**Hand-over after the visit: tandem-rotor radio-controlled helicopter**

The customer runs a chain of indoor flying clubs. Members fly single-rotor models and want a kit of an electric helicopter with two lifting rotors, one behind the other. Expect 60 kits a year.

**Fits what they own**
- Spare blades are 325 mm long and 6 mm thick at the root. A 3 mm bolt sits 10 mm from the root end.
- Blades have been flown at up to 2,710 rpm. They want that speed, unloaded, on 14.8 V.
- Packs: 14.8 V, 2,070 mAh, 107 × 35 × 25 mm, 213 g. Members change them between flights without tools.
- Radio: 72 MHz, seven channels, three-pin plugs at 2.54 mm.

**Limits**
- Length over the turning rotors: 1,350 mm at most, set by the netted flying bays.
- Ready to fly: 1.6 kg at most.
- Hover: 8 minutes on one pack.
- It stands and rolls on a hard floor, and takes landings of 5 g.
- If drive power fails in the air, the rotors must keep spinning freely and the blades must never meet.
- 0 to 40 °C, dry, sometimes outdoors in the sun. Vibration 0.04 g²/Hz.

**Money**
Our cost should stay under €1,200 a kit, without transmitter. No more than €2,000 may go into tooling before the first kit ships. Members repair their own machines, so single pieces must be replaceable with hand tools.

Processes and suppliers are open.

## Design

**What the blades and the bay decide**

A blade reaches 315 mm beyond its bolt. With the bolt 35 mm from the mast, which leaves room for the pitch bearings, each rotor is 700 mm across. Two separate discs would need 1,400 mm, and the bay allows 1,350. The discs must overlap.

I set the masts 514.35 mm apart, so the length is 514.35 + 700 = 1,214 mm. Stretching to the limit would still leave 50 mm of overlap and save a little power, but lengthen the frame.

Load cases:
- At 1.6 kg each rotor lifts 7.8 N.
- A blade of about 22.5 g, with its centre 182 mm out, pulls 0.0225 × 0.182 × 284² = 330 N at 2,710 rpm. This sizes the heads.

**Keeping the blades apart**

The rotors turn opposite ways, phased at 90 degrees. At the closest moment one blade lies along the spine and the other square to it. The tip is then 514 − 350 = 164 mm from the other blade's axis. The rear hub also stands 16 mm higher.

Two motors would save a shaft, but nothing would hold the phase if one stopped. A toothed belt loses phase when it skips a tooth, and it must be crossed to reverse one rotor. I choose one motor and a shaft with mitre gears. Both mast gears sit above their mates, which gives the opposite senses.

The shaft is a stainless tube, 5 mm outside with a 0.75 mm wall. It carries half the drive torque, 0.8 N m at peak, and twists about 6 degrees between its gear bolts, which is harmless against 90. A bearing near mid-span halves the tube's free length, so that it first whirls above 15,000 rpm. Each end runs in two bearings 20 mm apart, because the gear overhangs them.

**Motor, reduction and freewheel**

The motor gives 2,500 rpm/V. On 14.8 V, through 11 and 150 teeth, the masts turn at 37,000 × 11/150 = 2,713 rpm. Hover at an estimated 210 W draws 14 A, or 3.8 mN m/A × 14 × 13.6 = 0.72 N m at the mast before losses. After losses the drive gives 0.8 N m continuously, at 17 A, and 1.6 at peak.

The 76 mm main gear is wider than the frame, so it reaches through a slot in each front plate. Slots in the motor's shelf set the backlash.

A one-way bearing sits between main gear and front mast. When power fails, the gear stops and both rotors run on, still joined by the shaft.

**Two pylons on a tube**

Each mast stands between two 1.6 mm glass-epoxy plates, 19 mm apart. Full-length plates could join the pylons, but they are open between their spacers and twist easily. A 19 mm square aluminium tube with a 1.2 mm wall is closed, fills the same gap and carries battery, speed controller, regulator and gyros.

Masts are 5 mm hardened steel in 5 × 11 × 5 bearings. Acetal blocks hold these and are bolted through both plates. Lift goes into the lower bearing, and a collar on the upper one stops the mast from dropping.

The wheels hang from two 6 mm aluminium cross tubes with a 3 mm bore. If one strut takes a whole 5 g landing, 78 N acts 54 mm out: 4,200 N mm / 19.2 mm³ = 220 MPa at the locating pin's hole. That is below 6061-T6's minimum yield of 240, but a landing on the outer wheel, 7 mm further out, gives 250. The tubes need a stronger alloy, such as 7075-T6.

**Holding 330 N and still turning**

Each grip turns on two 3 × 8 × 4 ball bearings, with a thrust bearing between them for the blade's pull. The 3 mm spindle runs through the hub in rubber rings, so the pulls of opposite blades balance in it.

A head without a flybar would need a gyro for roll as well. I keep a flybar, which damps both tilt axes mechanically, and add gyros for pitch and yaw only. The flybar is spring wire, because the paddles' mass lies behind it and bends it at the thread. I estimate 500 MPa there, still to be tested.

The supplied blades are spruce with a brass rod in the nose. Glass-epoxy cuffs bring the root to 6 mm, for a 6.1 mm fork that also takes the members' spares.

**Six servos from a seven-channel radio**

Three servos under each swashplate give collective and tilt. Mixing in the transmitter would use six channels plus throttle, and the gyros could not act before the mix. A mixer board on the rear pylon therefore takes roll, pitch, collective and yaw, and drives all six. The model has only its bare board and plugs; the circuit must still be designed.

I estimate 0.02 N m per servo in hover, against 0.04 continuous and 0.12 at stall. A printed bracket behind each mast keeps the swashplate's outer ring from turning.

**Making sixty without moulds**

The €2,000 tooling limit rules out a family of moulds for the heads.
- Plates, doublers and cuffs: routed from glass-epoxy sheet.
- Grips, levers and seesaws: milled aluminium, anodised. Hubs and the swashplates' outer rings are turned first.
- Blocks: milled acetal.
- Brackets: printed ABS, which stands the sun's heat on a black part better than PLA.
- Main gear: hobbed acetal.
- Mitre gears, bearings, wheels, ball links, motor and servos: bought.

One grip serves both rotors, turned over for the other sense.

**Leads and battery**

The pack hangs under the spine in a hook-and-loop strap, with a hook-and-loop pad against sliding. Its plug is the only switch. A 35 A controller with a governor feeds the motor. A 5 V, 3.5 A regulator feeds six servos at 0.5 A each, plus gyros and receiver. Leads run along the spine under ties. The four-pin lead for the front signals is keyed and fits no servo plug.

**Building and mending it**

1. Screw each elevator servo to its plate, then bolt the left plates to the spine.
2. Lay in the shaft with its blocks, then let each mast down into mesh, in phase.
3. Slide the right plates onto the bolts. Tighten the nuts with the spine on a flat table and the masts against a square.
4. Fit motor, landing gear, swashplates, side servos and heads.
5. Fit blades in matched pairs, then electronics and battery.

Screws, pins and snap-on links let a member replace most single pieces. The main gear comes out through the right plate's slot, which is notched for the gear's hub, once the mast is drawn up.

**Check against the hand-over note**

The slower hover, stronger cross tubes, mixer circuit and motor controller's fuse are not yet in the model that follows, and they hold up its release.

- Length 1,350 mm: met, 1,216 mm over the rear corners of the tips.
- Mass 1.6 kg: met by estimate. The budget is 1,250 g, and metal heads may bring it to about 1.4 kg. To be weighed.
- Hover 8 minutes: missed by estimate. At the budgeted 1,250 g, 210 W would take 28 of the pack's 30.6 Wh, but at 1.4 kg power rises to about 250 W, which leaves some 7 minutes and puts the motor at its continuous limit of 17 A. Hover must therefore be flown below 2,710 rpm, where the blades drag less; the speed that brings 1.4 kg down to 180 W, so that 8 minutes take 24 Wh and spare the pack its last fifth, is to be found by test.
- 2,710 rpm: met, 2,713 calculated at 14.8 V. A freshly charged pack gives 16.8 V, which would mean some 3,080 rpm unloaded. A fixed throttle cap of 88% would prevent that but leave only some 2,390 at 14.8 V, so the controller has a governor, set to 2,710 at most.
- Members' blades, packs and radio: met in size, with 6 mm roots in a 6.1 mm fork, their 107 × 35 × 25 mm pack and seven channels. The pack changes without tools. Only symmetrical blades serve both rotors, so the clubs must say whether theirs are.
- Power failure: free spinning is met in the layout, since both rotors freewheel together. That the blades never meet rests on the plastic mitre teeth, still to be calculated at 0.8 N m. Landing that way is to be tested.
- Standing and rolling: met, on eight wheels, with the centre of mass between struts 302 mm apart lengthwise and 133 across.
- 5 g landings: missed by the cross tube, at 250 MPa against 240, until its alloy changes. Struts, mounts and plates are still to be calculated, and the whole to be tested.
- Vibration: to be tested. Lock nuts, thread lock and foam tape serve it.
- 0 to 40 °C: to be tested. By 40 °C the acetal blocks lose 0.02 of their 0.05 mm press on the bearings; the loss in full sun must be worked out.
- Hand-tool repair: met for screwed and snapped pieces, missed for bonded ones, such as cuffs and swashplate bearings, which are replaced as units. Will the clubs take ready-bonded blades and swashplates as spares?
- €1,200 and €2,000: not costed, and must be before release. Routed sheet, stock gears, a shared grip and no moulds serve them.
- 60 a year: the processes suit it.

Still open:
- The servos can travel further than the heads allow, so the mixer's end points must be set before the first run.
- At full tilt and the bottom of its travel the swashplate would clear the mast collar by 0.4 mm and the bearing block below it by only 0.1 mm. Contact could jam the controls in flight, so the mixer must stop the collective 1.7 mm higher, with the servo horns 20 degrees below level. That leaves 1.8 mm over the block, and still 0.4 mm beside the collar. It costs some low pitch: about 9 degrees below flat remain.
- When a front blade points aft, its tip passes about 20 mm from the rear flybar's paddle, at nearly the same height. The gap holds at any phase, but the masts' bending must be worked out against it.
- The pack has no fuse, as is usual on such models, since one in the main lead, if it blew in the air, would stop the servos too. A short could start a fire, so the motor controller's branch needs its own fuse, and the kit's instructions must have the pack unplugged after every flight and charged off the machine, under watch.

design.py (build123d, millimetres) builds the pieces and their assembly, and ends with product, the parts list, where each made piece names the folder of its shop programs. Its other words: bodies: what moves as one, the first standing still; joins: how the copies of a body hold; joints: a tree, each at 0 in the pose drawn; stops: copies that meet at the end of a range; loops: pins that close a linkage; couples: gears, screws, belts and cables; cables: drawn only; order: each copy with the way it comes from, and how far; show: about six seconds of the product at work; yearly: how many are made in a year; spec: the ratings, loads, sizes and flows of such a product; drives: what moves each axis; balances: it walks, flies, swims or balances. Part 1 of 4:

FILE: design.py
"""Tandem-rotor model helicopter: one motor, two counter-rotating flybar heads, six servos."""
import math
from collections import defaultdict
from contextlib import contextmanager

from build123d import *


# Airframe axes: x aft from the front mast, z up from the synchronizing shaft, -y is the left side.
X, Y, Z = Vector(1, 0, 0), Vector(0, 1, 0), Vector(0, 0, 1)
UP = (Align.CENTER, Align.CENTER, Align.MIN)
DOWN = (Align.CENTER, Align.CENTER, Align.MAX)
LEAD_IN = 0.3
M2_CLEAR, M25_CLEAR, M3_CLEAR, TAPPING_PILOT = 2.2, 2.7, 3.2, 1.7

# ---- Frame
SPAN = 514.35
GAP, PLATE_T, PLATE_SHADE = 19, 1.6, "#b4b69c"  # the plates are glass-epoxy laminate, G10 in its flame-retardant grade FR4
INSIDE, OUTSIDE = GAP / 2, GAP / 2 + PLATE_T
FRONT_TOP, REAR_TOP = 60, 76
SPINE_FROM, SPINE_TO, SPINE_Z = 42, 481, -29.5
SPINE_WALL = 1.2  # the bolts pass close to the top and bottom walls, which bear their 0.2 N m
SPINE_TOP, SPINE_BOTTOM = SPINE_Z + GAP / 2, SPINE_Z - GAP / 2
BOLT_HIGH, BOLT_LOW = SPINE_Z + 5.5, SPINE_Z - 5.5
DECK_SLOPE, DECK_X, DECK_DROP = 10, 24.3, 6  # the sloping edge that carries the anti-rotation bracket
FRONT_OUTLINE = [(-51.5, -40), (-12, -45), (12, -45), (50, -39.5), (79, -39.5), (79, -17.5), (55.5, 7), (55.5, 48.5),
                 (DECK_X, FRONT_TOP - DECK_DROP), (13, FRONT_TOP), (-26, FRONT_TOP), (-32, 55), (-38.5, 26), (-51.5, -2)]
REAR_OUTLINE = [(444, -71), (486.5, -71), (560.5, 3), (560.5, 62), (557, 66.75), (SPAN + DECK_X, REAR_TOP - DECK_DROP),
                (SPAN + 13, REAR_TOP), (473, REAR_TOP), (461.5, 62), (461.5, -18.5), (444, -18.5)]
FRONT_WINDOW = [(-13, 8), (9, -13), (25, -13), (25, 12), (9, 28), (-13, 28)]
REAR_WINDOW = [(489, -15), (507, -15), (532, 11), (532, 28.5), (505, 28.5), (489, 12)]
GEAR_SLOT = (78, 10, -30.3)  # length, height, z
HUB_NOTCH = (17, 3.5)  # in the right plate, under the gear: the main gear slides out through it once the mast is drawn up
ACCESS_SLOT = (18.5, 7)
FRONT_SPACERS = [(51, 44.5), (-34, 26), (-47, -8), (-47, -35.5)]
REAR_SPACERS = [(466.5, 56.5), (556, 27), (533, -14), (484, -67), (448, -67)]
SPACER_D, SPACER_TAP = 5, 7.5
FRONT_SPINE_BOLTS = [(x, z) for x in (49, 72) for z in (BOLT_HIGH, BOLT_LOW)]
REAR_SPINE_BOLTS = [(x, z) for x in (450.5, 474.5) for z in (BOLT_HIGH, BOLT_LOW)]
SUPPORT_X = 250.5
SUPPORT_OUTLINE = [(-13, SPINE_BOTTOM), (13, SPINE_BOTTOM), (13, -22), (6, 9), (4, 12), (-4, 12), (-6, 9), (-13, -22)]
SUPPORT_WINDOW = (10, 15, -23)  # width, height, z
SUPPORT_BOLTS = [(SUPPORT_X - 9, BOLT_HIGH), (SUPPORT_X + 9, BOLT_LOW)]

# ---- Bearing blocks
BLOCK_T, MAST_BLOCK_L, SHAFT_BLOCK_L, BLOCK_R = 8, 25, 22, 1
MAST_BOLT_X, SHAFT_BOLT_Z, SHAFT_BLOCK_X = 9.25, 7.75, 32
FRONT_LOW_BLOCK, REAR_LOW_BLOCK = -20, 33.5
SHAFT_NOSE_D, SHAFT_BLOCK_DEPTH = 14, 24  # the nose of a shaft block holds a second bearing, which keeps the overhung gear square
SEAT_PRESS, METAL_PRESS, BOND_GAP, SEAT_SHOULDER = 0.05, 0.01, 0.04, 0.75  # interference in acetal and metal, play of a bonded seat, ledge
# 685, MR105, MR128, 693, MR52 and 6703 bearings as bore, outside, width and outside of the inner ring
MAST_BEARING, SHAFT_BEARING, SUPPORT_BEARING = (5, 11, 5, 6.9), (5, 10, 4, 6.9), (8, 12, 3.5, 9.3)
GRIP_BEARING, PIVOT_BEARING, SWASH_BEARING = (3, 8, 4, 4.8), (2, 5, 2.5, 3), (17, 23, 4, 19)
THRUST_BEARING, THRUST_SHIM = (3, 8, 3.5), (3, 6, 0.3)  # F3-8M and DIN 988: they take a blade's 330 N of pull at 2,710 rpm

# ---- Landing gear
FRONT_BEAM, REAR_BEAM = (152.5, -45), (454.5, -61.5)
ROD_D, BEAM_BORE, LEG_Y, LEG_L = 6, 3, 66.5, 53.5
BEAM_PIN_D, BEAM_PIN_L = 2, 12  # ISO 2338 pins that locate the cross beams
BEAM_PIN_Y = OUTSIDE + BEAM_PIN_D / 2 + 0.05
LEG_PLATE = (26, 35.5, SPINE_TOP - 0.5)  # width, height, top
LEG_BOLTS = [(FRONT_BEAM[0] - 9, BOLT_HIGH), (FRONT_BEAM[0] + 9, BOLT_LOW)]
FRONT_DOUBLER = [(-13, -11), (13, -11), (13, 13.5), (-3, 13.5), (-13, 3.5)]
REAR_DOUBLER = [(-10.5, -9.5), (14.5, -9.5), (14.5, 13), (0, 13), (-10.5, 2.5)]
MOUNT_D, MOUNT_ABOVE, MOUNT_BELOW, STRUT_TOP, STRUT_BOLT = 12, 7, 21, -6, -14
STRUT_END, AXLE_D, WHEEL_PRESS = 4, 3.5, 0.05  # the wheels are pressed on a live axle, up to its shoulders
WHEEL_D, WHEEL_W, WHEEL_HUB_D, WHEEL_SEAT_D, WHEEL_BORE, WHEEL_Y = 25, 7.6, 12.5, 10, 2.5, 3.4  # a 25 mm model aircraft wheel
AXLE_L = 2 * (WHEEL_Y + WHEEL_W)

# ---- Drive
MAST_D, MAST_FIT, CROSS_HOLE = 5, 5.03, 2.1
MODULE, PINION_TEETH, GEAR_TEETH, SHIFT, BACKLASH = 0.5, 11, 150, 0.3, 0.06
CENTRES = MODULE * (PINION_TEETH + GEAR_TEETH) / 2
MOTOR_ANGLE = -20 * 360 / GEAR_TEETH
MOTOR_XY = (CENTRES * math.cos(math.radians(MOTOR_ANGLE)), CENTRES * math.sin(math.radians(MOTOR_ANGLE)))
MOTOR_D, MOTOR_L, MOTOR_Z, MOTOR_SHAFT_D, MOTOR_HOLES = 28, 37, -22, 3.17, 16
PINION_L, PINION_Z, PINION_BORE, PINION_HUB_D, PINION_HUB_L = 11.7, -37.7, 3.2, 8, 4.5
MOTOR_FLAT = 1.25  # from the axis to the flat of the motor's shaft
GEAR_Z, GEAR_T, GEAR_RIM_R, GEAR_BOSS_R, SPOKES, SPOKE_W, WINDOW_R = -32.5, 5, 31.5, 14.5, 5, 5.5, 2.6
SPOKE_RIB, SPOKE_WEB_T = 2.5, 2.5  # each spoke is a web with a rib on top
CLUTCH, CLUTCH_PRESS = (6, 10, 12), 0.03  # HF0612 one-way bearing
CLUTCH_Z, CLUTCH_HUB_D, FLANGE_D, FLANGE_T, FLANGE_PCD, GEAR_RECESS = -37.6, 16, 24.5, 1, 20.5, 1  # the hub's 3 mm wall backs the clutch's thin cup
CLUTCH_LIP_D, CLUTCH_LIP_T = 8, 0.8  # the clutch is pressed in up to this lip
CLUTCH_SLEEVE_L, CLUTCH_HEAD_D, CLUTCH_HEAD_L = 21.5, 9, 9.3
RING_D, RING_T = 6.9, 1.5
CLUTCH_SLEEVE_Z = FRONT_LOW_BLOCK - BLOCK_T / 2 - RING_T - CLUTCH_SLEEVE_L
CLUTCH_BOLT = 4
MOUNT_T, MOUNT_BEND_R, SHELF_W, SHELF_END, MOTOR_SLOT = 2, 2, 28, 13, 1
SINK_Z, SINK_H, SINK_WALL, SINK_FIN, SINK_D, SINK_FINS, SINK_PITCH = -15, 21, 1.2, 1.2, 38, 21, 13
SINK_BORE = MOTOR_D - 0.06  # the open ring springs onto the motor
# Stock moulded mitre gears, ordered with a cross hole: an acetal one on each mast runs with a nylon one on the shaft, under PTFE grease.
MITRE_MODULE, MITRE_TEETH, MITRE_FACE, MITRE_BACKLASH = 1.5, 16, 6, 0.3
MITRE_BACK, MITRE_FRONT, MITRE_HUB_D, MITRE_FLATS, MITRE_BORE, MITRE_BOLT = 25, 9.2, 17, 15.6, 10, 20.5
SLEEVE_FROM, SLEEVE_TO = 12, SHAFT_BLOCK_X - BLOCK_T / 2 - 0.15
SHAFT_WALL, SHAFT_END, SUPPORT_SLEEVE_L = 0.75, 13, 10

# ---- Rotor head: x along the spindle, y along the flybar, heights from the top of the pylon
COLLAR_D, COLLAR_H, COLLAR_NOSE, COLLAR_EDGE = 11, 4.8, 0.3, 0.6
SWASH_H, SWASH_TRAVEL, WASHOUT_TRAVEL = 13.5, [-1.7, 10.4], [-1.2, 7.3]
PIVOT_BALL = (6, 14, 6, 4, 10)  # GE6C to ISO 12240-1: bore, outside, ball width, ring width, sphere
SLIDER_BORE, SLIDER_L, SLIDER_FLANGE_D, SLIDER_FLANGE_T = 5.06, 7, 7, 0.5  # the oiled bronze bush on which that ball slides along the mast
INNER_D, INNER_TOP, INNER_BORE, SWASH_BOTTOM = 20, 3, 13, -9.5
INNER_FLARE = 15.4  # the skirt's mouth clears the mast collar at 12 degrees of tilt
OUTER_D, OUTER_TOP, POST_IN, POST_OUT, POST_W, POST_TOP = 28, -4.5, 17.2, 20, 5, 2.5  # a pitch link's eye passes inside the posts however it rolls on its ball
BALL_D, BALL_STAND, STUD_THREAD, GUIDE_TAIL = 4.75, 3.2, 2.8, 8.5  # the 4.75 linkage ball of the 450 class
LINK_RING_D, LINK_RING_T, LINK_END_L, LINK_THREAD, LINK_ROD_D = 7, 2.4, 9, 5, 1.6
INNER_R = INNER_D / 2 + BALL_STAND
BUSH_D, BUSH_L, BUSH_FLANGE_D, BUSH_FLANGE_T, BOSS_D, BOSS_L = 3, 4.1, 4.4, 0.4, 5.2, 4
BASE_X, BASE_Y, BASE_H, BASE_PIVOT_X, GUIDE_Y, GUIDE_D, GUIDE_L = 13.4, 14.4, 7, 4.3, 4.3, 1.5, 18
ARM_SHORT, ARM_LONG, ARM_T, ARM_END_D, ARM_ANGLE = 9, 20.5, 2.6, 4.4, 10
CRANK, CRANK_BEVEL, LUG_Y = (3.7, 6.4), 2, 3.6  # the short end of a washout arm is cranked in, round the base, to a lug for its link
FORK_LINK_L, FORK_LINK_T, FORK_LINK_KNEES, PRONG_W, PRONG_GAP, PRONG_DEPTH = 18, 2.2, (6.5, 8.5), 1.8, ARM_T + 0.1, 4.2
SOCKET_D, SOCKET_W = BALL_D + 0.06, 1.6  # the link's eye, 1.1 thick, springs 0.2 wider to go over the ball
PIN_D, PIN_L = 2, 6  # ISO 2338, in the washout links and the root cuffs
MAST_TOP, HUB_BOTTOM, HUB_BOLT, FLYBAR_H, SPINDLE_H, HUB_TOP = 53, 44.5, 48.5, 58, 78.5, 84
STEM_D, NECK_D, HUB_D, NECK_FLAT, FLAT_TOP, DAMPER_FACE, GUIDE_DEPTH = 11.8, 9, 14.6, 4.1, 64, 6.5, 4.5
HUB_PROFILE = [(STEM_D / 2, HUB_BOTTOM), (STEM_D / 2, 51), (NECK_D / 2, 53.5), (NECK_D / 2, 62.5), (STEM_D / 2, 65),
               (HUB_D / 2, 72), (HUB_D / 2, HUB_TOP - 1), (HUB_D / 2 - 1, HUB_TOP)]
FLYBAR_SLOT, TEETER = (2.6, 4.5), 15  # the ends of the slot stop the flybar
DAMPER_BORE, DAMPER_DEPTH, SPINDLE_HOLE = 6.6, 4, 3.6
BUTTON_D, BUTTON_H, BUTTON_FLOOR, BUTTON_HOLES, BUTTON_PCD, BUTTON_HOLE_D = 19, 3.6, 1.8, 6, 11.5, 2.8
SPINDLE_D, SPINDLE_L, SPINDLE_TAP = 3, 43, 6
GRIP_FROM, FORK_FROM, SHOULDER_TO, SLOT_FROM, BLADE_BOLT = 8.5, 18.5, 23, 23.5, 35
BARREL_D, FORK_W, FORK_H, FORK_END_D, TAPER_FROM = 12, 17, 10.4, 11, 26
SLOT_H, SLOT_R, FORK_LEAD_IN = 6.1, 1.5, 0.3  # the outer bearings' bore runs on through the cheeks
GRIP_BOSS_D, GRIP_BOSS_H, GRIP_RIB, GRIP_CUP_D, GRIP_CUP_H = 8.6, 11, 1.6, 6.8, 0.9  # the bolt's head and its nut sit in shallow cups
BLADE_BOLT_L, BLADE_BOLT_SHANK, BLADE_BOLT_HOLE = 16, 10, 3.1  # the plain shank reaches into the second cheek
HORN_IN, HORN_OUT, HORN_H, GRIP_BALL_X = 8.8, 11.2, 4.6, 2
GRIP_WAIST_D = 6.5
SEESAW_L, SEESAW_W, SEESAW_H, SEESAW_FRAME, SEESAW_WINDOW = 33.6, 15, 6.6, (12.4, 15), (8.6, 12.2)
SEESAW_WAIST, SEESAW_BORE, SEESAW_END = 4.4, 2.6, 4  # the waist and the round ends let the links pass at full pitch and teeter
LEVER_PIVOT_Y, LEVER_BALL_Y, LEVER_T = 4.4, 13, 2.2
FLYBAR_D, FLYBAR_L, FLYBAR_THREAD = 2, 190, 14  # spring wire, as the spinning paddles bend it at their threads; drawn to h9, to pass its bearings
FRAME_Y, FRAME_X, FRAME_T, FRAME_W, FRAME_BOSS_D, FRAME_BOSS_L, FRAME_ROD_D = 17.3, 16, 3, 5, 8, 5, 3.2
LONG_LINK, SHORT_LINK = 39.8, 20.5
PADDLE_FROM, PADDLE_NOSE, PADDLE_L, PADDLE_SWEEP, PADDLE_CHORD, PADDLE_LEAD, PADDLE_T, PADDLE_TIP_R = 82.5, 4, 48, 10.5, 28.5, 8, 5.2, 8
BLADE_L, BLADE_ROOT, CHORD, BLADE_LEAD, BLADE_T, TRAILING_T = 325, 10, 32, 10, 4.8, 0.9
# A brass rod in the nose brings the centre of mass forward, close to the bolt's line. Blades are weighed and paired, and the rod of the heavier one
# is shortened before its groove is filled, until the pair balances about the mast within 5 g mm
WEIGHT_D, WEIGHT_FROM, WEIGHT_TO, WEIGHT_Y, GROOVE_W = 1.9, 32, 294, -6.9, 2
ROOT_T, ROOT_LAND, CUFF_T, CUFF_PIN, CUFF_END_D = 4, 21, 1, 16, 7.5
CUFF_PIN_HOLE, CUFF_ROOT = PIN_D + 0.1, [(-4, 8), (-9, 3)]
BLADE_BUSH_D, BLADE_BUSH_L, BLADE_BUSH_HOLE = 4.4, 5.8, 4.5  # bonded through the cuffs and the wood
BLADE_PLAN = [(-BLADE_ROOT, -4), (-4, -BLADE_LEAD - 1), (BLADE_L - BLADE_ROOT - 20, -BLADE_LEAD - 1), (BLADE_L - BLADE_ROOT - 3, 4),
              (BLADE_L - BLADE_ROOT, CHORD - BLADE_LEAD + 1), (23, CHORD - BLADE_LEAD + 1), (18, 15), (10, 10.5), (-4, 8), (-BLADE_ROOT, 3)]
BRACKET_CHANNEL = (9.2, -5)  # width and top of the way for the elevator's horn and link
BRACKET_X, BRACKET_H, BRACKET_T, BRACKET_W, BRACKET_FOOT, BRACKET_SLOT, BRACKET_SCREW = 25.8, 40, 3.5, 7.6, 16.5, (2.4, 5, 37), (31.3, -11)

# ---- Servos, to the HS-56 micro case: x along the case toward the output, z along the output, the flange stands on z = 0
SERVO_L, SERVO_W, SERVO_BELOW, SERVO_ABOVE, SERVO_CAP = 23, 11.4, 16, 6.2, 8.4
SERVO_FLANGE_L, SERVO_FLANGE_T, SERVO_SCREWS, SERVO_OUT, SPLINE_D, SPLINE_TOP = 31.5, 2, 27.5, 5.5, 4.6, 11
SERVO_PAD, SERVO_PAD_HOLE = (5, 8, 3), 2.1  # behind each servo screw, to give it 2 d of thread; its hole from the case's side
HORN_FROM, HORN_SEAT, HORN_T, HORN_BALL, HORN_DROP = 8.7, 12, 2.6, 13, 20
LONG_HORN, SHORT_HORN = (19, 14.6), (HORN_BALL, HORN_SEAT)  # reach and top; the long one carries its link past the ends of the frame's bolts
# centre (x, z), the way to the output end, side of the plate, horn outside the plates
FRONT_SERVOS = {"left": ((-22.5, 33), Z, -1, True), "right": ((-22.5, 3), Z, 1, True), "elevator": ((28, 33.5), X, 1, False)}
REAR_SERVOS = {"left": ((487.5, 49), X, -1, True), "right": ((487.5, 63), X, 1, True), "elevator": ((543, 54), X, -1, False)}

# ---- Electrics
TAPE_T, BOARD_TAPE_T, TIE_W, TIE_T = 2, 7, 2.5, 0.8  # the thick tapes hold the bare boards clear of the frame's nuts and bolts
BATTERY, BATTERY_X = (107, 35, 25), 334.5
STRAP_X, STRAP_W, STRAP_T, STRAP_LEAD, TAIL_DRIFT = 315, 21, 1.2, 15, (9, -8)  # the second turn, and the tail's two ends, lie so far aft of the first
STRAP_RING, STRAP_RING_BAR, STRAP_WAIST = (28, 9.5, 2.2), 2.2, 9
BATTERY_PAD, BATTERY_PAD_X = (56, 16), 327.5  # hook-and-loop tape between the pack and the spine keeps the pack from sliding
ESC, ESC_X = (58, 26, 9), 140
REGULATOR, REGULATOR_X = (46, 18, 6), 95
GYRO, GYRO_X = (27, 27, 20), 216
RECEIVER, RECEIVER_AT, RECEIVER_STEP, SOCKET_FLOOR = (45, 22, 13), (503.5, -30), 4, 3
EXTENSION_PLUG = (4, 9, 25)
MONITOR, MONITOR_AT = (17, 12.5, 3), (251, 0)
CLIP, CLIP_AT, CLIP_BRIDGE, CLIP_BASE_T = (12, 12, 3.5), (478, 23), 6, 1.2
MIXER, MIXER_AT, BOARD_T = (63, 38), (504.5, -34), 1.6
MIXER_STEP = (-7, 8)  # ahead of this x the board is so much narrower, at its lower edge
JUNCTION, JUNCTION_AT, JUNCTION_ANGLE = (26, 13), (45, -9), 45
PLUG_AT, CHARGE_AT, REGULATOR_PLUG_AT = (228, -17.5, -15), (258.5, -25, -73), (126, -19, -46)
PIN_PITCH, PLUG_H, PLUG_PITCH, PLUG_COLUMNS = 2.54, 13, 3.6, (-25.5, -14)  # three-pin servo headers
SIGNAL_PLUG = (9.9, 4.5, 8)  # JST PH, four pins and keyed: no servo lead fits where the three front signals run

FRONT_AZIMUTH, PHASE, FRONT_TEETER, REAR_TEETER = -41.5, 90, 14, -4
FRONT_SWING, REAR_SWING = 4, 1.5
REAR_AZIMUTH = -PHASE - FRONT_AZIMUTH
NOSE_DOWN = math.degrees(math.atan2(FRONT_BEAM[1] - REAR_BEAM[1], REAR_BEAM[0] - FRONT_BEAM[0]))
STANCE = Pos(FRONT_BEAM[0], 0, WHEEL_D / 2) * Rot(0, -NOSE_DOWN, 0) * Pos(-FRONT_BEAM[0], 0, LEG_L - FRONT_BEAM[1])


# ======================================================================== Sketch helpers
def polar(radius, degrees):
    return radius * math.cos(math.radians(degrees)), radius * math.sin(math.radians(degrees))


def outline(points, radius=0):
    """A polygon with rounded corners."""
    area = sum(a[0] * b[1] - b[0] * a[1] for a, b in zip(points, points[1:] + points[:1]))
    with BuildSketch(mode=Mode.PRIVATE) as sketch:
        Polygon(*(points if area > 0 else points[::-1]), align=None)
        if radius:
            fillet(sketch.vertices(), radius)
    return sketch.sketch


def both_sides(points):
    return points + [(-x, y) for x, y in points[::-1]]


def section(points):
    """A turned section, given as (radius, z)."""
    return Plane.XZ * outline(points)


def teardrop(big, small, reach):
    """Two circles, the small one at x = reach, joined by their tangents."""
    lean = math.degrees(math.acos((big - small) / 2 / abs(reach)))
    way = math.copysign(1, reach)
    (ax, ay), (bx, by) = polar(big / 2, lean), polar(small / 2, lean)
    with BuildSketch(mode=Mode.PRIVATE) as sketch:
        with BuildLine():
            ThreePointArc((way * ax, ay), (-way * big / 2, 0), (way * ax, -ay))
            Line((way * ax, -ay), (reach + way * bx, -by))
            ThreePointArc((reach + way * bx, -by), (reach + way * small / 2, 0), (reach + way * bx, by))
            Line((reach + way * bx, by), (way * ax, ay))
        make_face()
    return sketch.sketch if sketch.face().normal_at().Z > 0 else Sketch([-sketch.face()])


def half_tooth(teeth, module, radius, thickness):
    """Half the angle, in degrees, that a 20 degree involute tooth fills at a radius."""
    pitch, alpha = teeth * module / 2, math.radians(20)
    here = math.acos(min(pitch * math.cos(alpha) / radius, 1))
    return math.degrees(thickness / 2 / pitch + math.tan(alpha) - alpha - math.tan(here) + here)


def tip_radius(teeth, shift):
    return MODULE * (teeth / 2 + 1 + shift)


def spur_outline(teeth, shift):
    """Involute teeth, the first on +x."""
    thickness = MODULE * (math.pi / 2 + 2 * shift * math.tan(math.radians(20))) - BACKLASH
    tip = tip_radius(teeth, shift)
    flank = [(r, half_tooth(teeth, MODULE, r, thickness)) for r in (tip - 2.25 * MODULE, tip - MODULE, tip)]
    edges = []
    for k in range(teeth):
        rise, fall = ([polar(r, 360 * k / teeth + side * a) for r, a in flank] for side in (-1, 1))
        edges += [Edge.make_three_point_arc(*rise), Edge.make_line(rise[2], fall[2]), Edge.make_three_point_arc(*fall[::-1]),
                  Edge.make_line(fall[0], polar(flank[0][0], 360 * (k + 1) / teeth - flank[0][1]))]
    return Face(Wire(edges))


def aerofoil(chord, lead, thickness):
    """A symmetric NACA section with a blunt trailing edge; the nose lies at x = -lead."""
    def half(s):
        return 5 * thickness * (0.2969 * s ** 0.5 - 0.126 * s - 0.3516 * s ** 2 + 0.2843 * s ** 3 - 0.1036 * s ** 4) + TRAILING_T / 2 * s ** 3
    upper = [(chord * s - lead, half(s)) for s in (0.01, 0.04, 0.1, 0.2, 0.3, 0.45, 0.6, 0.8, 1)]
    with BuildSketch(mode=Mode.PRIVATE) as sketch:
        with BuildLine():
            Spline(*upper[::-1], (-lead, 0), *[(x, -y) for x, y in upper])
            Line((upper[-1][0], -upper[-1][1]), upper[-1])
        make_face()
    return sketch.sketch


def bush_section(bore, outside, start, end, edge=LEAD_IN):
    """A ring whose outer edges are broken."""
    r = outside / 2
    return [(bore / 2, start), (r - edge, start), (r, start + edge), (r, end - edge), (r - edge, end), (bore / 2, end)]


def bore(diameter, start, direction, depth):
    """A cutter for a plain hole from start along direction."""
    return Solid.make_cylinder(diameter / 2, depth, Plane(origin=start, z_dir=direction))


def led_in(diameter, start, direction, depth, edge=LEAD_IN):
    """A cutter for a hole with a chamfered mouth."""
    mouth = Solid.make_cone(diameter / 2 + edge, diameter / 2, edge, Plane(origin=start, z_dir=direction))
    return mouth + bore(diameter, start, direction, depth)


def cut(*cutters):
    add(list(cutters), mode=Mode.SUBTRACT)


def turned(points):
    with BuildPart() as piece:
        revolve(section(points), Axis.Z)
    return piece.part


# ======================================================================== Plates, drawn flat: the sketch's y is the airframe's z
def mast_bolts(mast, top, low):
    return [(mast + s * MAST_BOLT_X, z) for z in (top - BLOCK_T / 2, low) for s in (-1, 1)]


FRONT_MAST_BOLTS, REAR_MAST_BOLTS = mast_bolts(0, FRONT_TOP, FRONT_LOW_BLOCK), mast_bolts(SPAN, REAR_TOP, REAR_LOW_BLOCK)
SHAFT_BLOCK_BOLTS = [(x, s * SHAFT_BOLT_Z) for x in (SHAFT_BLOCK_X, SPAN - SHAFT_BLOCK_X) for s in (-1, 1)]
FRONT_BOLTS = FRONT_MAST_BOLTS + SHAFT_BLOCK_BOLTS[:2] + FRONT_SPINE_BOLTS
REAR_BOLTS = REAR_MAST_BOLTS + SHAFT_BLOCK_BOLTS[2:] + REAR_SPINE_BOLTS
SUPPORT_BLOCK_BOLTS = [(SUPPORT_X, s * SHAFT_BOLT_Z) for s in (-1, 1)]
SPINE_BOLTS = FRONT_SPINE_BOLTS + LEG_BOLTS + SUPPORT_BOLTS + REAR_SPINE_BOLTS
MOUNT_BOLTS = [(MAST_BOLT_X, FRONT_LOW_BLOCK), *FRONT_SPINE_BOLTS[:2]]
BEAM_HOLE = ROD_D + 0.15


def side_plate(front, side):
    edge, window, bolts, spacers, servos, mast, top = ((FRONT_OUTLINE, FRONT_WINDOW, FRONT_BOLTS, FRONT_SPACERS, FRONT_SERVOS, 0, FRONT_TOP) if front
                                                       else (REAR_OUTLINE, REAR_WINDOW, REAR_BOLTS, REAR_SPACERS, REAR_SERVOS, SPAN, REAR_TOP))
    with BuildPart() as plate:
        with BuildSketch():
            add(outline(edge, 1.5))
            add(outline(window, 2), mode=Mode.SUBTRACT)
            with Locations(*bolts):
                Circle(M25_CLEAR / 2, mode=Mode.SUBTRACT)
            with Locations(*spacers):
                Circle(M2_CLEAR / 2, mode=Mode.SUBTRACT)
            with Locations((mast + BRACKET_SCREW[0], top + BRACKET_SCREW[1])):
                Circle(1.2, mode=Mode.SUBTRACT)
            for centre, way, on, outward in servos.values():
                with Locations(Location(centre, 90 * way.Z)):
                    if on == side:
                        RectangleRounded(SERVO_L + 0.4, SERVO_W + 0.4, 1, mode=Mode.SUBTRACT)
                        with GridLocations(SERVO_SCREWS, 0, 2, 1):
                            Circle(TAPPING_PILOT / 2, mode=Mode.SUBTRACT)
                    elif not outward:  # a driver reaches the elevator horn through this slot
                        RectangleRounded(*ACCESS_SLOT, 1.5, mode=Mode.SUBTRACT)
            if front:
                with Locations((0, GEAR_SLOT[2])):
                    RectangleRounded(*GEAR_SLOT[:2], 1, mode=Mode.SUBTRACT)
                if side > 0:
                    with Locations((0, GEAR_SLOT[2] - GEAR_SLOT[1] / 2)):
                        RectangleRounded(HUB_NOTCH[0], 2 * HUB_NOTCH[1], 1, mode=Mode.SUBTRACT)
            else:
                with Locations(REAR_BEAM):
                    Circle(BEAM_HOLE / 2, mode=Mode.SUBTRACT)
        extrude(amount=PLATE_T)
    return plate.part


def make_front_left_plate():
    return side_plate(True, -1)


def make_front_right_plate():
    return side_plate(True, 1)


def make_rear_left_plate():
    return side_plate(False, -1)


def make_rear_right_plate():
    return side_plate(False, 1)


def make_support_plate():
    with BuildPart() as plate:
        with BuildSketch():
            add(outline(SUPPORT_OUTLINE, 1.5))
            with Locations((0, SUPPORT_WINDOW[2])):
                RectangleRounded(*SUPPORT_WINDOW[:2], 1.5, mode=Mode.SUBTRACT)
            with Locations(*[(x - SUPPORT_X, z) for x, z in SUPPORT_BOLTS + SUPPORT_BLOCK_BOLTS]):
                Circle(M25_CLEAR / 2, mode=Mode.SUBTRACT)
        extrude(amount=PLATE_T)
    return plate.part


def from_beam(points, beam):
    return [(x - beam[0], z - beam[1]) for x, z in points]


def make_leg_plate():
    width, height, top = LEG_PLATE
    with BuildPart() as plate:
        with BuildSketch():
            with Locations((0, top - height / 2 - FRONT_BEAM[1])):
                RectangleRounded(width, height, 1.5)
            Circle(BEAM_HOLE / 2, mode=Mode.SUBTRACT)
            with Locations(*from_beam(LEG_BOLTS, FRONT_BEAM)):
                Circle(M25_CLEAR / 2, mode=Mode.SUBTRACT)
        extrude(amount=PLATE_T)
    return plate.part


def doubler(edge, screw, hole):
    """Its slot takes the cross beam's pin and keeps the beam from turning; the pin is pressed in until it meets the slot's end."""
    with BuildPart() as plate:
        with BuildSketch():
            add(outline(edge, 1.5))
            Circle(BEAM_HOLE / 2, mode=Mode.SUBTRACT)
            with Locations((BEAM_PIN_L / 2, 0)):
                SlotOverall(2 * BEAM_PIN_L + 1, BEAM_PIN_D + 0.1, mode=Mode.SUBTRACT)
            with Locations(*screw):
                Circle(hole / 2, mode=Mode.SUBTRACT)
        extrude(amount=PLATE_T)
    return plate.part


def make_front_doubler():
    return doubler(FRONT_DOUBLER, from_beam(LEG_BOLTS[1:], FRONT_BEAM), M25_CLEAR)


def make_rear_doubler():
    return doubler(REAR_DOUBLER, from_beam(REAR_SPACERS[-1:], REAR_BEAM), M2_CLEAR)


def make_servo_pad():
    """The screw's hole is the origin, and the servo's case lies toward -x."""
    length, width, thickness = SERVO_PAD
    with BuildPart() as pad:
        with BuildSketch():
            with Locations((length / 2 - SERVO_PAD_HOLE, 0)):
                RectangleRounded(length, width, 0.8)
            Circle(TAPPING_PILOT / 2, mode=Mode.SUBTRACT)
        extrude(amount=thickness)
    return pad.part


# ======================================================================== Frame
def make_spine():
    with BuildPart() as spine:
        with BuildSketch(Plane.YZ.offset(SPINE_FROM)):
            RectangleRounded(GAP, GAP, 0.5)
            RectangleRounded(GAP - 2 * SPINE_WALL, GAP - 2 * SPINE_WALL, 0.5, mode=Mode.SUBTRACT)
        extrude(amount=SPINE_TO - SPINE_FROM)
        cut(*[bore(M25_CLEAR, (x, -GAP, z - SPINE_Z), Y, 2 * GAP) for x, z in SPINE_BOLTS])
    return spine.part


def make_frame_spacer():
    with BuildPart() as spacer:
        revolve(section(bush_section(0, SPACER_D, 0, GAP)), Axis.Z)
        cut(bore(2, (0, 0, 0), Z, SPACER_TAP), bore(2, (0, 0, GAP), -Z, SPACER_TAP))
    return spacer.part


def bearing_block(length, bolt, bearing, depth=BLOCK_T):
    """The bearing is pressed in from the top, down to a shoulder that touches its outer ring only. A deeper block has another in its nose."""
    _, outside, width, _ = bearing
    with BuildPart() as block:
        with BuildSketch():
            RectangleRounded(length, GAP, BLOCK_R)
        extrude(amount=-BLOCK_T)
        if depth > BLOCK_T:
            Cylinder(SHAFT_NOSE_D / 2, depth, align=DOWN)
            cut(led_in(outside - SEAT_PRESS, (0, 0, -depth), Z, width))
        cut(led_in(outside - SEAT_PRESS, (0, 0, 0), -Z, width), bore(outside - 2 * SEAT_SHOULDER, (0, 0, 0), -Z, depth))
        cut(*[bore(M25_CLEAR, (s * bolt, -GAP, -BLOCK_T / 2), Y, 2 * GAP) for s in (-1, 1)])
    return block.part


def make_mast_block():
    return bearing_block(MAST_BLOCK_L, MAST_BOLT_X, MAST_BEARING)


def make_shaft_block():
    return bearing_block(SHAFT_BLOCK_L, SHAFT_BOLT_Z, SHAFT_BEARING, SHAFT_BLOCK_DEPTH)


def make_support_block():
    return bearing_block(SHAFT_BLOCK_L, SHAFT_BOLT_Z, SUPPORT_BEARING)


def make_anti_rotation_bracket():
    """x from the mast and z from the top of the pylon; the foot lies on the plates' sloping edges."""
    def deck(x, lift=0):
        return x, -DECK_DROP - (x - DECK_X) * math.tan(math.radians(DECK_SLOPE)) + lift
    back, toe, knee = BRACKET_X + BRACKET_T, BRACKET_X + BRACKET_FOOT, 12
    rail = OUTSIDE - 4.5
    with BuildPart() as bracket:
        with BuildSketch(Plane.XZ):
            with BuildLine():
                Polyline(deck(toe, 2), deck(toe), deck(BRACKET_X), (BRACKET_X, BRACKET_H), (back - 0.7, BRACKET_H), (back, 28), (back + 0.5, 28), (back + 1, knee - 4))
                RadiusArc((back + 1, knee - 4), deck(toe, 2), -16)
            make_face()
        extrude(amount=OUTSIDE, both=True)
        with BuildSketch(Plane.YZ):
            with BuildLine():
                Polyline((0, -20), (OUTSIDE, -20), (OUTSIDE, 2 - DECK_DROP))
                RadiusArc((OUTSIDE, 2 - DECK_DROP), (BRACKET_W / 2, knee), 22)
                Line((BRACKET_W / 2, knee), (BRACKET_W / 2, BRACKET_H - BRACKET_W / 2))
                RadiusArc((BRACKET_W / 2, BRACKET_H - BRACKET_W / 2), (0, BRACKET_H), -BRACKET_W / 2)
                mirror(about=Plane.YZ)
            make_face()
        extrude(amount=toe + 1, mode=Mode.INTERSECT)
        tongue_end, tongue_bottom = BRACKET_SCREW[0] + 3, BRACKET_SCREW[1] - 3
        extrude(Plane.XZ * outline([deck(BRACKET_X, 1), (BRACKET_X, tongue_bottom), (tongue_end, tongue_bottom), deck(tongue_end, 1)]), INSIDE - 0.05, both=True)
        with Locations((tongue_end + 10, 0, 0)):
            Box(20, 2 * rail, 40, mode=Mode.SUBTRACT)
        with Locations((BRACKET_X, 0, BRACKET_CHANNEL[1])):
            Box(2 * BRACKET_FOOT, BRACKET_CHANNEL[0], 20, align=DOWN, mode=Mode.SUBTRACT)
        width, low, high = BRACKET_SLOT
        with BuildSketch(Plane.YZ):
            with Locations((0, (low + high) / 2)):
                SlotOverall(high - low, width, rotation=90)
        extrude(amount=toe, mode=Mode.SUBTRACT)
        cut(bore(TAPPING_PILOT, (BRACKET_SCREW[0], -GAP, BRACKET_SCREW[1]), Y, 2 * GAP))
    return bracket.part


# ======================================================================== Landing gear
BEAM_HALF = LEG_Y + MOUNT_D / 2


def make_cross_beam():
    with BuildPart() as beam:
        revolve(section(bush_section(BEAM_BORE, ROD_D, -BEAM_HALF, BEAM_HALF)), Axis.Z)
        for s in (-1, 1):
            cut(bore(CROSS_HOLE, (-ROD_D, 0, s * LEG_Y), X, 2 * ROD_D), bore(BEAM_PIN_D - METAL_PRESS, (-ROD_D, 0, s * BEAM_PIN_Y), X, 2 * ROD_D))
    return beam.part


def make_strut_mount():
    with BuildPart() as mount:
        revolve(section(bush_section(0, MOUNT_D, -MOUNT_BELOW, MOUNT_ABOVE, 0.5)), Axis.Z)
        cut(led_in(ROD_D + 0.03, (0, 0, -MOUNT_BELOW), Z, MOUNT_BELOW + STRUT_TOP), bore(ROD_D + 0.03, (0, -MOUNT_D, 0), Y, 2 * MOUNT_D))
        cut(*[bore(CROSS_HOLE, (-MOUNT_D, 0, z), X, 2 * MOUNT_D) for z in (0, STRUT_BOLT)])
    return mount.part


def make_strut():
    with BuildPart() as strut:
        revolve(section(bush_section(0, ROD_D, -LEG_L - STRUT_END, STRUT_TOP - 0.2, 0.5)), Axis.Z)
        cut(bore(CROSS_HOLE, (-ROD_D, 0, STRUT_BOLT), X, 2 * ROD_D), bore(AXLE_D + 0.1, (0, -ROD_D, -LEG_L), Y, 2 * ROD_D))
    return strut.part


AXLE_SEAT = WHEEL_BORE + WHEEL_PRESS
AXLE_PROFILE = [(AXLE_SEAT / 2 - LEAD_IN, AXLE_L / 2), (AXLE_SEAT / 2, AXLE_L / 2 - LEAD_IN), (AXLE_SEAT / 2, WHEEL_Y), (AXLE_D / 2, WHEEL_Y)]


def make_axle():
    half = [(0, AXLE_L / 2), *AXLE_PROFILE]
    return turned(half + [(r, -z) for r, z in half[::-1]])


# ======================================================================== Drive
FRONT_MAST_FOOT = CLUTCH_SLEEVE_Z
REAR_MAST_FOOT = REAR_TOP + MAST_TOP - 116
FRONT_MAST_HOLES = [CLUTCH_SLEEVE_Z + CLUTCH_BOLT, MITRE_BOLT, FRONT_TOP + HUB_BOLT]
REAR_MAST_HOLES = [MITRE_BOLT, REAR_TOP + HUB_BOLT]


def mast(foot, top, holes):
    with BuildPart() as shaft:
        revolve(section(bush_section(0, MAST_D, foot, top + MAST_TOP)), Axis.Z)
        cut(*[bore(CROSS_HOLE, (-MAST_D, 0, z), X, 2 * MAST_D) for z in holes])
    return shaft.part


def make_front_mast():
    return mast(FRONT_MAST_FOOT, FRONT_TOP, FRONT_MAST_HOLES)


def make_rear_mast():
    return mast(REAR_MAST_FOOT, REAR_TOP, REAR_MAST_HOLES)


SHAFT_HOLES = [MITRE_BOLT, SPAN - MITRE_BOLT]


def make_synchronizing_shaft():
    with BuildPart() as shaft:
        revolve(section(bush_section(MAST_D - 2 * SHAFT_WALL, MAST_D, SHAFT_END, SPAN - SHAFT_END)), Axis.Z)
        cut(*[bore(CROSS_HOLE, (-MAST_D, 0, z), X, 2 * MAST_D) for z in SHAFT_HOLES])
    return shaft.part


def make_support_sleeve():
    return turned(bush_section(MAST_FIT, SUPPORT_BEARING[0], 0, SUPPORT_SLEEVE_L))


def make_spacer_ring():
    return turned([(MAST_FIT / 2, 0), (RING_D / 2, 0), (RING_D / 2, RING_T), (MAST_FIT / 2, RING_T)])


COLLAR_PROFILE = [(RING_D / 2, 0), (RING_D / 2, COLLAR_NOSE), (COLLAR_D / 2, COLLAR_NOSE), (COLLAR_D / 2, COLLAR_H - COLLAR_EDGE), (COLLAR_D / 2 - COLLAR_EDGE, COLLAR_H)]
COLLAR_SCREW = (COLLAR_H + COLLAR_NOSE) / 2


def make_mast_collar():
    with BuildPart() as collar:
        revolve(section([(MAST_FIT / 2, 0), *COLLAR_PROFILE, (MAST_FIT / 2, COLLAR_H)]), Axis.Z)
        cut(bore(3, (0, 0, COLLAR_SCREW), Y, COLLAR_D))
    return collar.part


MITRE_PITCH_R = MITRE_MODULE * MITRE_TEETH / 2
MITRE_CONE = MITRE_PITCH_R * math.sqrt(2)


def back_cone(height):
    """(radius, z) of the point of the back cone that stands so high over the pitch cone."""
    return MITRE_PITCH_R + height / math.sqrt(2), MITRE_PITCH_R - height / math.sqrt(2)


def make_mitre_gear():
    """The cone's apex is the origin, and a tooth stands on +x."""
    toe = 1 - MITRE_FACE / MITRE_CONE
    tip, draft = back_cone(MITRE_MODULE), math.tan(math.radians(1))
    heel = (MITRE_HUB_D / 2, 2 * MITRE_PITCH_R - MITRE_HUB_D / 2)
    virtual = MITRE_TEETH * math.sqrt(2)
    thickness = MITRE_MODULE * math.pi / 2 - MITRE_BACKLASH / 2

    def gap(size):
        flanks = [[], []]
        for height in (-1.25, -0.6, 0, 0.6, 1.3):
            radius, z = back_cone(height * MITRE_MODULE)
            angle = 180 / MITRE_TEETH - math.sqrt(2) * half_tooth(virtual, MITRE_MODULE, MITRE_CONE + height * MITRE_MODULE, thickness)
            for flank, side in zip(flanks, (-1, 1)):
                across = side * radius * math.sin(math.radians(angle))
                flank.append(Vector(radius, across, z) * size)
        return Face(Wire([Edge.make_spline(flanks[0]), Edge.make_line(flanks[0][-1], flanks[1][-1]),
                          Edge.make_spline(flanks[1][::-1]), Edge.make_line(flanks[1][0], flanks[0][0])]))

    with BuildPart() as gear:
        revolve(section([(0, MITRE_FRONT), (2 * MITRE_PITCH_R * toe - MITRE_FRONT, MITRE_FRONT), (tip[0] * toe, tip[1] * toe), tip, heel,
                         (heel[0] - (MITRE_BACK - heel[1]) * draft, MITRE_BACK), (0, MITRE_BACK)]), Axis.Z)
        space = loft([gap(toe - 0.1), gap(1.1)], ruled=True, mode=Mode.PRIVATE)
        with PolarLocations(0, MITRE_TEETH, 180 / MITRE_TEETH):
            add(space, mode=Mode.SUBTRACT)
        for s in (-1, 1):  # seats for the cross bolt's head and nut
            low, high = MITRE_BOLT - 4, MITRE_BACK + 1
            flat = [(s * (MITRE_FLATS / 2 - (z - MITRE_BOLT) * draft / 2), z) for z in (low, high)]
            extrude(Plane.XZ * outline([*flat, (s * MITRE_HUB_D, high), (s * MITRE_HUB_D, low)]), MITRE_HUB_D, both=True, mode=Mode.SUBTRACT)
        cut(bore(MITRE_BORE, (0, 0, 0), Z, MITRE_BACK), bore(CROSS_HOLE, (-MITRE_HUB_D, 0, MITRE_BOLT), X, 2 * MITRE_HUB_D))
    return gear.part


GEAR_SLEEVE_PROFILE = [(MITRE_BORE / 2 - LEAD_IN, SLEEVE_FROM), (MITRE_BORE / 2 - 0.02, SLEEVE_FROM + LEAD_IN), (MITRE_BORE / 2 - 0.02, MITRE_BACK),
                       (RING_D / 2, MITRE_BACK), (RING_D / 2, SLEEVE_TO)]


def make_gear_sleeve():
    """Its nose bears on the inner ring of the bearing behind the gear."""
    with BuildPart() as sleeve:
        revolve(section([(MAST_FIT / 2, SLEEVE_FROM), *GEAR_SLEEVE_PROFILE, (MAST_FIT / 2, SLEEVE_TO)]), Axis.Z)
        cut(bore(CROSS_HOLE, (-MITRE_BORE, 0, MITRE_BOLT), X, 2 * MITRE_BORE))
    return sleeve.part


FLANGE_SCREWS = [polar(FLANGE_PCD / 2, 45 + 90 * k) for k in range(4)]


def make_main_gear():
    with BuildPart() as gear:
        extrude(spur_outline(GEAR_TEETH, -SHIFT), GEAR_T, dir=Z)
        for floor, spoke in ((0, SPOKE_W), (SPOKE_WEB_T, SPOKE_RIB)):
            with BuildSketch(Plane.XY.offset(floor)) as windows:
                Circle(GEAR_RIM_R)
                Circle(GEAR_BOSS_R, mode=Mode.SUBTRACT)
                with PolarLocations(GEAR_RIM_R / 2 + 2, SPOKES, -4):
                    Rectangle(GEAR_RIM_R, spoke, mode=Mode.SUBTRACT)
                fillet(windows.vertices(), WINDOW_R)
            extrude(amount=GEAR_T, mode=Mode.SUBTRACT)
        cut(bore(CLUTCH_HUB_D, (0, 0, 0), Z, GEAR_T), bore(FLANGE_D + 0.5, (0, 0, 0), Z, GEAR_RECESS))
        cut(*[bore(2, (x, y, 0), Z, GEAR_T) for x, y in FLANGE_SCREWS])
    return gear.part


FLANGE_TOP = GEAR_Z + GEAR_RECESS - CLUTCH_Z
CLUTCH_HUB_L, CLUTCH_SEAT = CLUTCH[2] + CLUTCH_LIP_T, CLUTCH[1] - CLUTCH_PRESS
CLUTCH_HUB_PROFILE = [(CLUTCH_HUB_D / 2 - 0.02, 0), (CLUTCH_HUB_D / 2 - 0.02, FLANGE_TOP - FLANGE_T), (FLANGE_D / 2, FLANGE_TOP - FLANGE_T), (FLANGE_D / 2, FLANGE_TOP),
                      (CLUTCH_HUB_D / 2 - 0.02, FLANGE_TOP), (CLUTCH_HUB_D / 2 - 0.02, CLUTCH_HUB_L - LEAD_IN), (CLUTCH_HUB_D / 2 - LEAD_IN, CLUTCH_HUB_L)]
CLUTCH_HUB_BORE = [(CLUTCH_SEAT / 2 + LEAD_IN, 0), (CLUTCH_SEAT / 2, LEAD_IN), (CLUTCH_SEAT / 2, CLUTCH[2]), (CLUTCH_LIP_D / 2, CLUTCH[2])]


def make_clutch_hub():
    with BuildPart() as hub:
        revolve(section([*CLUTCH_HUB_PROFILE, (CLUTCH_LIP_D / 2, CLUTCH_HUB_L), *CLUTCH_HUB_BORE[::-1]]), Axis.Z)
        cut(*[bore(M2_CLEAR, (x, y, 0), Z, CLUTCH_HUB_L) for x, y in FLANGE_SCREWS])
    return hub.part


CLUTCH_SLEEVE_PROFILE = [(CLUTCH_HEAD_D / 2, 0), (CLUTCH_HEAD_D / 2, CLUTCH_HEAD_L), (CLUTCH[0] / 2, CLUTCH_HEAD_L), (CLUTCH[0] / 2, CLUTCH_SLEEVE_L - 0.2),
                         (CLUTCH[0] / 2 - 0.1, CLUTCH_SLEEVE_L)]


def make_clutch_sleeve():
    with BuildPart() as sleeve:
        revolve(section([(MAST_FIT / 2, 0), *CLUTCH_SLEEVE_PROFILE, (MAST_FIT / 2, CLUTCH_SLEEVE_L)]), Axis.Z)
        cut(bore(CROSS_HOLE, (-CLUTCH_HEAD_D, 0, CLUTCH_BOLT), X, 2 * CLUTCH_HEAD_D))
    return sleeve.part


MOTOR_SCREWS = [(MOTOR_XY[0] + x, MOTOR_XY[1] + y) for x, y in (polar(MOTOR_HOLES / 2, MOTOR_ANGLE + s * 90) for s in (-1, 1))]
SHELF_X = (MOTOR_XY[0] - SHELF_W / 2, MOTOR_XY[0] + SHELF_W / 2)
BEND_Z = MOTOR_Z + MOUNT_BEND_R
MOUNT_WALL = [(5, -24), (SHELF_X[0] - 1, -24), (SHELF_X[0] - 1, BEND_Z + 1), (SHELF_X[0], BEND_Z + 1), (SHELF_X[0], BEND_Z), (SHELF_X[1], BEND_Z),
              (SHELF_X[1], BEND_Z + 1), (SHELF_X[1] + 2, BEND_Z + 1), (SHELF_X[1] + 2, -39.5), (53.5, -39.5), (53.5, -15.5), (5, -15.5)]

def shelf_outline():
    """The motor's shelf from above; its slots set the pinion's backlash."""
    root, end = -OUTSIDE - MOUNT_T - MOUNT_BEND_R, MOTOR_XY[1] - SHELF_END
    with BuildSketch(mode=Mode.PRIVATE) as shelf:
        Polygon((SHELF_X[0], end), (SHELF_X[1], end), (SHELF_X[1], root), (SHELF_X[0], root), align=None)
        fillet(shelf.vertices().group_by(Axis.Y)[0], 3)
        with Locations(MOTOR_XY):
            SlotCenterToCenter(MOTOR_SLOT, 7.5, MOTOR_ANGLE, mode=Mode.SUBTRACT)
        with Locations(*MOTOR_SCREWS):
            SlotCenterToCenter(MOTOR_SLOT, M3_CLEAR, MOTOR_ANGLE, mode=Mode.SUBTRACT)
    return shelf.sketch


def make_motor_mount():
    """In airframe coordinates: a wall against the left plate and a shelf bent out from it."""
    with BuildPart() as mount:
        with BuildSketch(Plane.XZ.offset(OUTSIDE)):
            add(outline(MOUNT_WALL))
            with Locations(*MOUNT_BOLTS):
                Circle(M25_CLEAR / 2, mode=Mode.SUBTRACT)
        extrude(amount=MOUNT_T)
        with BuildSketch(Plane.XY.offset(BEND_Z)):
            with Locations((MOTOR_XY[0], -OUTSIDE - MOUNT_T / 2)):
                Rectangle(SHELF_W, MOUNT_T)
        revolve(axis=Axis((0, -OUTSIDE - MOUNT_T - MOUNT_BEND_R, BEND_Z), -X), revolution_arc=90)
        extrude(Plane.XY.offset(MOTOR_Z) * shelf_outline(), MOUNT_T, dir=-Z)
    return mount.part


# ======================================================================== Swashplate and washout
SWASH_SEAT_TOP = SWASH_BOTTOM + SWASH_BEARING[2]
# The links pull the two rings apart, so their bearings are set with retaining compound.
SWASH_SPIGOT, SWASH_SEAT, BALL_SEAT = SWASH_BEARING[0] - BOND_GAP, SWASH_BEARING[1] + BOND_GAP, PIVOT_BALL[1] + BOND_GAP
INNER_OUTSIDE = [(SWASH_SPIGOT / 2 - LEAD_IN, SWASH_BOTTOM), (SWASH_SPIGOT / 2, SWASH_BOTTOM + LEAD_IN), (SWASH_SPIGOT / 2, SWASH_SEAT_TOP),
                 (SWASH_BEARING[3] / 2, SWASH_SEAT_TOP), (SWASH_BEARING[3] / 2, -4), (INNER_D / 2, -3.5), (INNER_D / 2, INNER_TOP - 0.8), (INNER_D / 2 - 0.8, INNER_TOP)]
INNER_INSIDE = [(BALL_SEAT / 2 + LEAD_IN, INNER_TOP), (BALL_SEAT / 2, INNER_TOP - LEAD_IN), (BALL_SEAT / 2, -PIVOT_BALL[3] / 2),
                (INNER_BORE / 2, -PIVOT_BALL[3] / 2), (INNER_BORE / 2, -PIVOT_BALL[3] / 2 - 1), (INNER_FLARE / 2, SWASH_BOTTOM)]


def make_swash_inner_ring():
    """Turns with the mast; the origin is the centre of the pivot ball."""
    with BuildPart() as ring:
        revolve(section(INNER_OUTSIDE + INNER_INSIDE), Axis.Z)
        cut(*[bore(2, (0, 0, 0), (*polar(1, 90 * k), 0), INNER_D) for k in range(4)])
    return ring.part


SLIDER_D, SLIDER_SEAT = PIVOT_BALL[0] - BOND_GAP, SLIDER_L / 2 - SLIDER_FLANGE_T
SLIDER_PROFILE = [(SLIDER_D / 2 - 0.15, -SLIDER_L / 2), (SLIDER_D / 2, 0.4 - SLIDER_L / 2), (SLIDER_D / 2, SLIDER_SEAT), (SLIDER_FLANGE_D / 2, SLIDER_SEAT), (SLIDER_FLANGE_D / 2, SLIDER_L / 2)]


def make_slider_bush():
    """Bonded in the pivot ball, down to its flange."""
    return turned([(SLIDER_BORE / 2, -SLIDER_L / 2), *SLIDER_PROFILE, (SLIDER_BORE / 2, SLIDER_L / 2)])


OUTER_OUTSIDE = [(OUTER_D / 2 - 0.5, SWASH_BOTTOM), (OUTER_D / 2, SWASH_BOTTOM + 0.5), (OUTER_D / 2, SWASH_BOTTOM + 1.5), (POST_OUT + 0.5, -3), (POST_OUT + 0.5, POST_TOP)]
OUTER_DISH = [(POST_IN, POST_TOP), (POST_IN, -3), (OUTER_D / 2 + 0.2, OUTER_TOP), (SWASH_SEAT / 2 - SEAT_SHOULDER, OUTER_TOP)]
OUTER_SEAT = [(SWASH_SEAT / 2 - SEAT_SHOULDER, SWASH_SEAT_TOP), (SWASH_SEAT / 2, SWASH_SEAT_TOP),
              (SWASH_SEAT / 2, SWASH_BOTTOM + LEAD_IN), (SWASH_SEAT / 2 + LEAD_IN, SWASH_BOTTOM)]
POST_ANGLES = {"elevator": 0, "right": 120, "left": 240}


def make_swash_outer_ring():
    """Stands still; its three posts bring the servo balls up to the level of the pivot."""
    with BuildPart() as ring:
        revolve(section(OUTER_OUTSIDE + OUTER_DISH + OUTER_SEAT), Axis.Z)
        with BuildSketch() as plan:
            Circle(OUTER_D / 2 + 0.05)
            with PolarLocations(POST_OUT / 2, 3):
                Rectangle(POST_OUT, POST_W)
            fillet([v for v in plan.vertices() if Vector(v).length < POST_IN], 1.6)
        extrude(amount=20, both=True, mode=Mode.INTERSECT)
        cut(*[bore(2, (0, 0, 0), (*polar(1, a), 0), 2 * POST_OUT) for a in POST_ANGLES.values()])
    return ring.part


BASE_TAP = 7


def make_washout_base():
    x, y = BASE_X / 2, BASE_Y / 2
    with BuildPart() as base:
        extrude(outline([(x, y), (-2.5, y), (-x, 1), (-x, -y), (2.5, -y), (x, -1)], 0.8), BASE_H / 2, both=True)
        cut(bore(MAST_D + 0.1, (0, 0, -BASE_H), Z, 2 * BASE_H))
        for s in (-1, 1):
            cut(bore(GUIDE_D + 0.1, (0, s * GUIDE_Y, -BASE_H), Z, 2 * BASE_H), bore(2, (s * BASE_PIVOT_X, s * y, 0), -s * Y, BASE_TAP))
    return base.part


ARM_Y = BASE_Y / 2 + 0.05
LUG_Z = LUG_Y - ARM_T / 2 - ARM_Y


def make_washout_arm():
    """Rocks about z on a bush; its ball is at -x, and the pin of its link is pressed into the lug at +x."""
    with BuildPart() as arm:
        with BuildSketch(Plane.XY.offset(LUG_Z)):
            add(teardrop(BOSS_D, ARM_END_D, ARM_SHORT))
            add(teardrop(BOSS_D, ARM_END_D, -ARM_LONG))
        extrude(amount=ARM_T - LUG_Z)
        with BuildSketch(Plane.XZ):
            add(outline([(-2 * ARM_LONG, 0), (CRANK[0], 0), (CRANK[0], LUG_Z), (ARM_LONG, LUG_Z), (ARM_LONG, LUG_Z + ARM_T), (CRANK[1], LUG_Z + ARM_T),
                         (CRANK[1], ARM_T - CRANK_BEVEL), (CRANK[1] - CRANK_BEVEL, ARM_T), (-2 * ARM_LONG, ARM_T)]))
        extrude(amount=BOSS_D, both=True, mode=Mode.INTERSECT)
        Cylinder(BOSS_D / 2, BOSS_L, align=UP)
        cut(bore(BUSH_D, (0, 0, 0), Z, BOSS_L), bore(2, (-ARM_LONG, 0, 0), Z, ARM_T), bore(PIN_D - METAL_PRESS, (ARM_SHORT, 0, LUG_Z), Z, ARM_T))
    return arm.part


LEVER_OUT, LEVER_IN = LEVER_BALL_Y - LEVER_PIVOT_Y, LEVER_BALL_Y + LEVER_PIVOT_Y


def make_mixing_lever():
    """Rocks on a bush at the origin, and is tapped M2 for a ball at each end; the boss stands up from the blade."""
    with BuildPart() as lever:
        with BuildSketch():
            add(teardrop(BOSS_D, ARM_END_D, LEVER_OUT))
            add(teardrop(BOSS_D, ARM_END_D, -LEVER_IN))
        extrude(amount=LEVER_T)
        Cylinder(BOSS_D / 2, BOSS_L, align=UP)
        cut(bore(BUSH_D, (0, 0, 0), Z, BOSS_L), *[bore(2, (x, 0, 0), Z, LEVER_T) for x in (LEVER_OUT, -LEVER_IN)])
    return lever.part


FORK_LINK_W, PRONG_HOLE = PRONG_GAP + 2 * PRONG_W, PIN_D + 0.05
SOCKET_LIP = math.sqrt(SOCKET_D ** 2 - SOCKET_W ** 2) / 2
SOCKET_MOUTH = SOCKET_LIP + (FORK_LINK_T - SOCKET_W) / 2


def make_washout_link():
    """One piece: its eye, at the origin, snaps on a ball of the swashplate, and its fork, at +x, swings on the washout arm's pin."""
    near, far, eye = LUG_Y - FORK_LINK_W / 2, LUG_Y + FORK_LINK_W / 2, LINK_RING_D / 2
    with BuildPart() as link:
        with BuildSketch() as plan:
            with BuildLine():
                Polyline(polar(eye, -50), (FORK_LINK_KNEES[0], near), (FORK_LINK_L, near), (FORK_LINK_L, far), (FORK_LINK_KNEES[1], far), polar(eye, 112))
                ThreePointArc(polar(eye, 112), (-eye, 0), polar(eye, -50))
            make_face()
            fillet([v for v in plan.vertices() if eye < v.X < FORK_LINK_L - 1], 4)
        extrude(amount=FORK_LINK_T / 2, both=True)
        add(bore(ARM_END_D, (FORK_LINK_L, near, 0), Y, FORK_LINK_W))
        with BuildSketch():
            with Locations((FORK_LINK_L, LUG_Y)):
                RectangleRounded(2 * PRONG_DEPTH, PRONG_GAP, 1)
        extrude(amount=ARM_END_D, both=True, mode=Mode.SUBTRACT)
        with BuildSketch(Plane.XZ):
            with BuildLine():
                half = [(0, FORK_LINK_T / 2), (SOCKET_MOUTH, FORK_LINK_T / 2), (SOCKET_LIP, SOCKET_W / 2)]
                Polyline(*half[::-1], *[(r, -z) for r, z in half])
                ThreePointArc((SOCKET_LIP, -SOCKET_W / 2), (SOCKET_D / 2, 0), half[-1])
            make_face()
        revolve(axis=Axis.Z, mode=Mode.SUBTRACT)
        cut(bore(PRONG_HOLE, (FORK_LINK_L, near, 0), Y, FORK_LINK_W))
    return link.part


BUSH_PROFILE = [(BUSH_FLANGE_D / 2, 0), (BUSH_FLANGE_D / 2, BUSH_FLANGE_T), (BUSH_D / 2 - 0.02, BUSH_FLANGE_T), (BUSH_D / 2 - 0.02, BUSH_FLANGE_T + BUSH_L)]


def make_pivot_bush():
    return turned([(CROSS_HOLE / 2, 0), *BUSH_PROFILE, (CROSS_HOLE / 2, BUSH_FLANGE_T + BUSH_L)])


# ======================================================================== Rotor head
DAMPER_LEAD_IN = 0.5
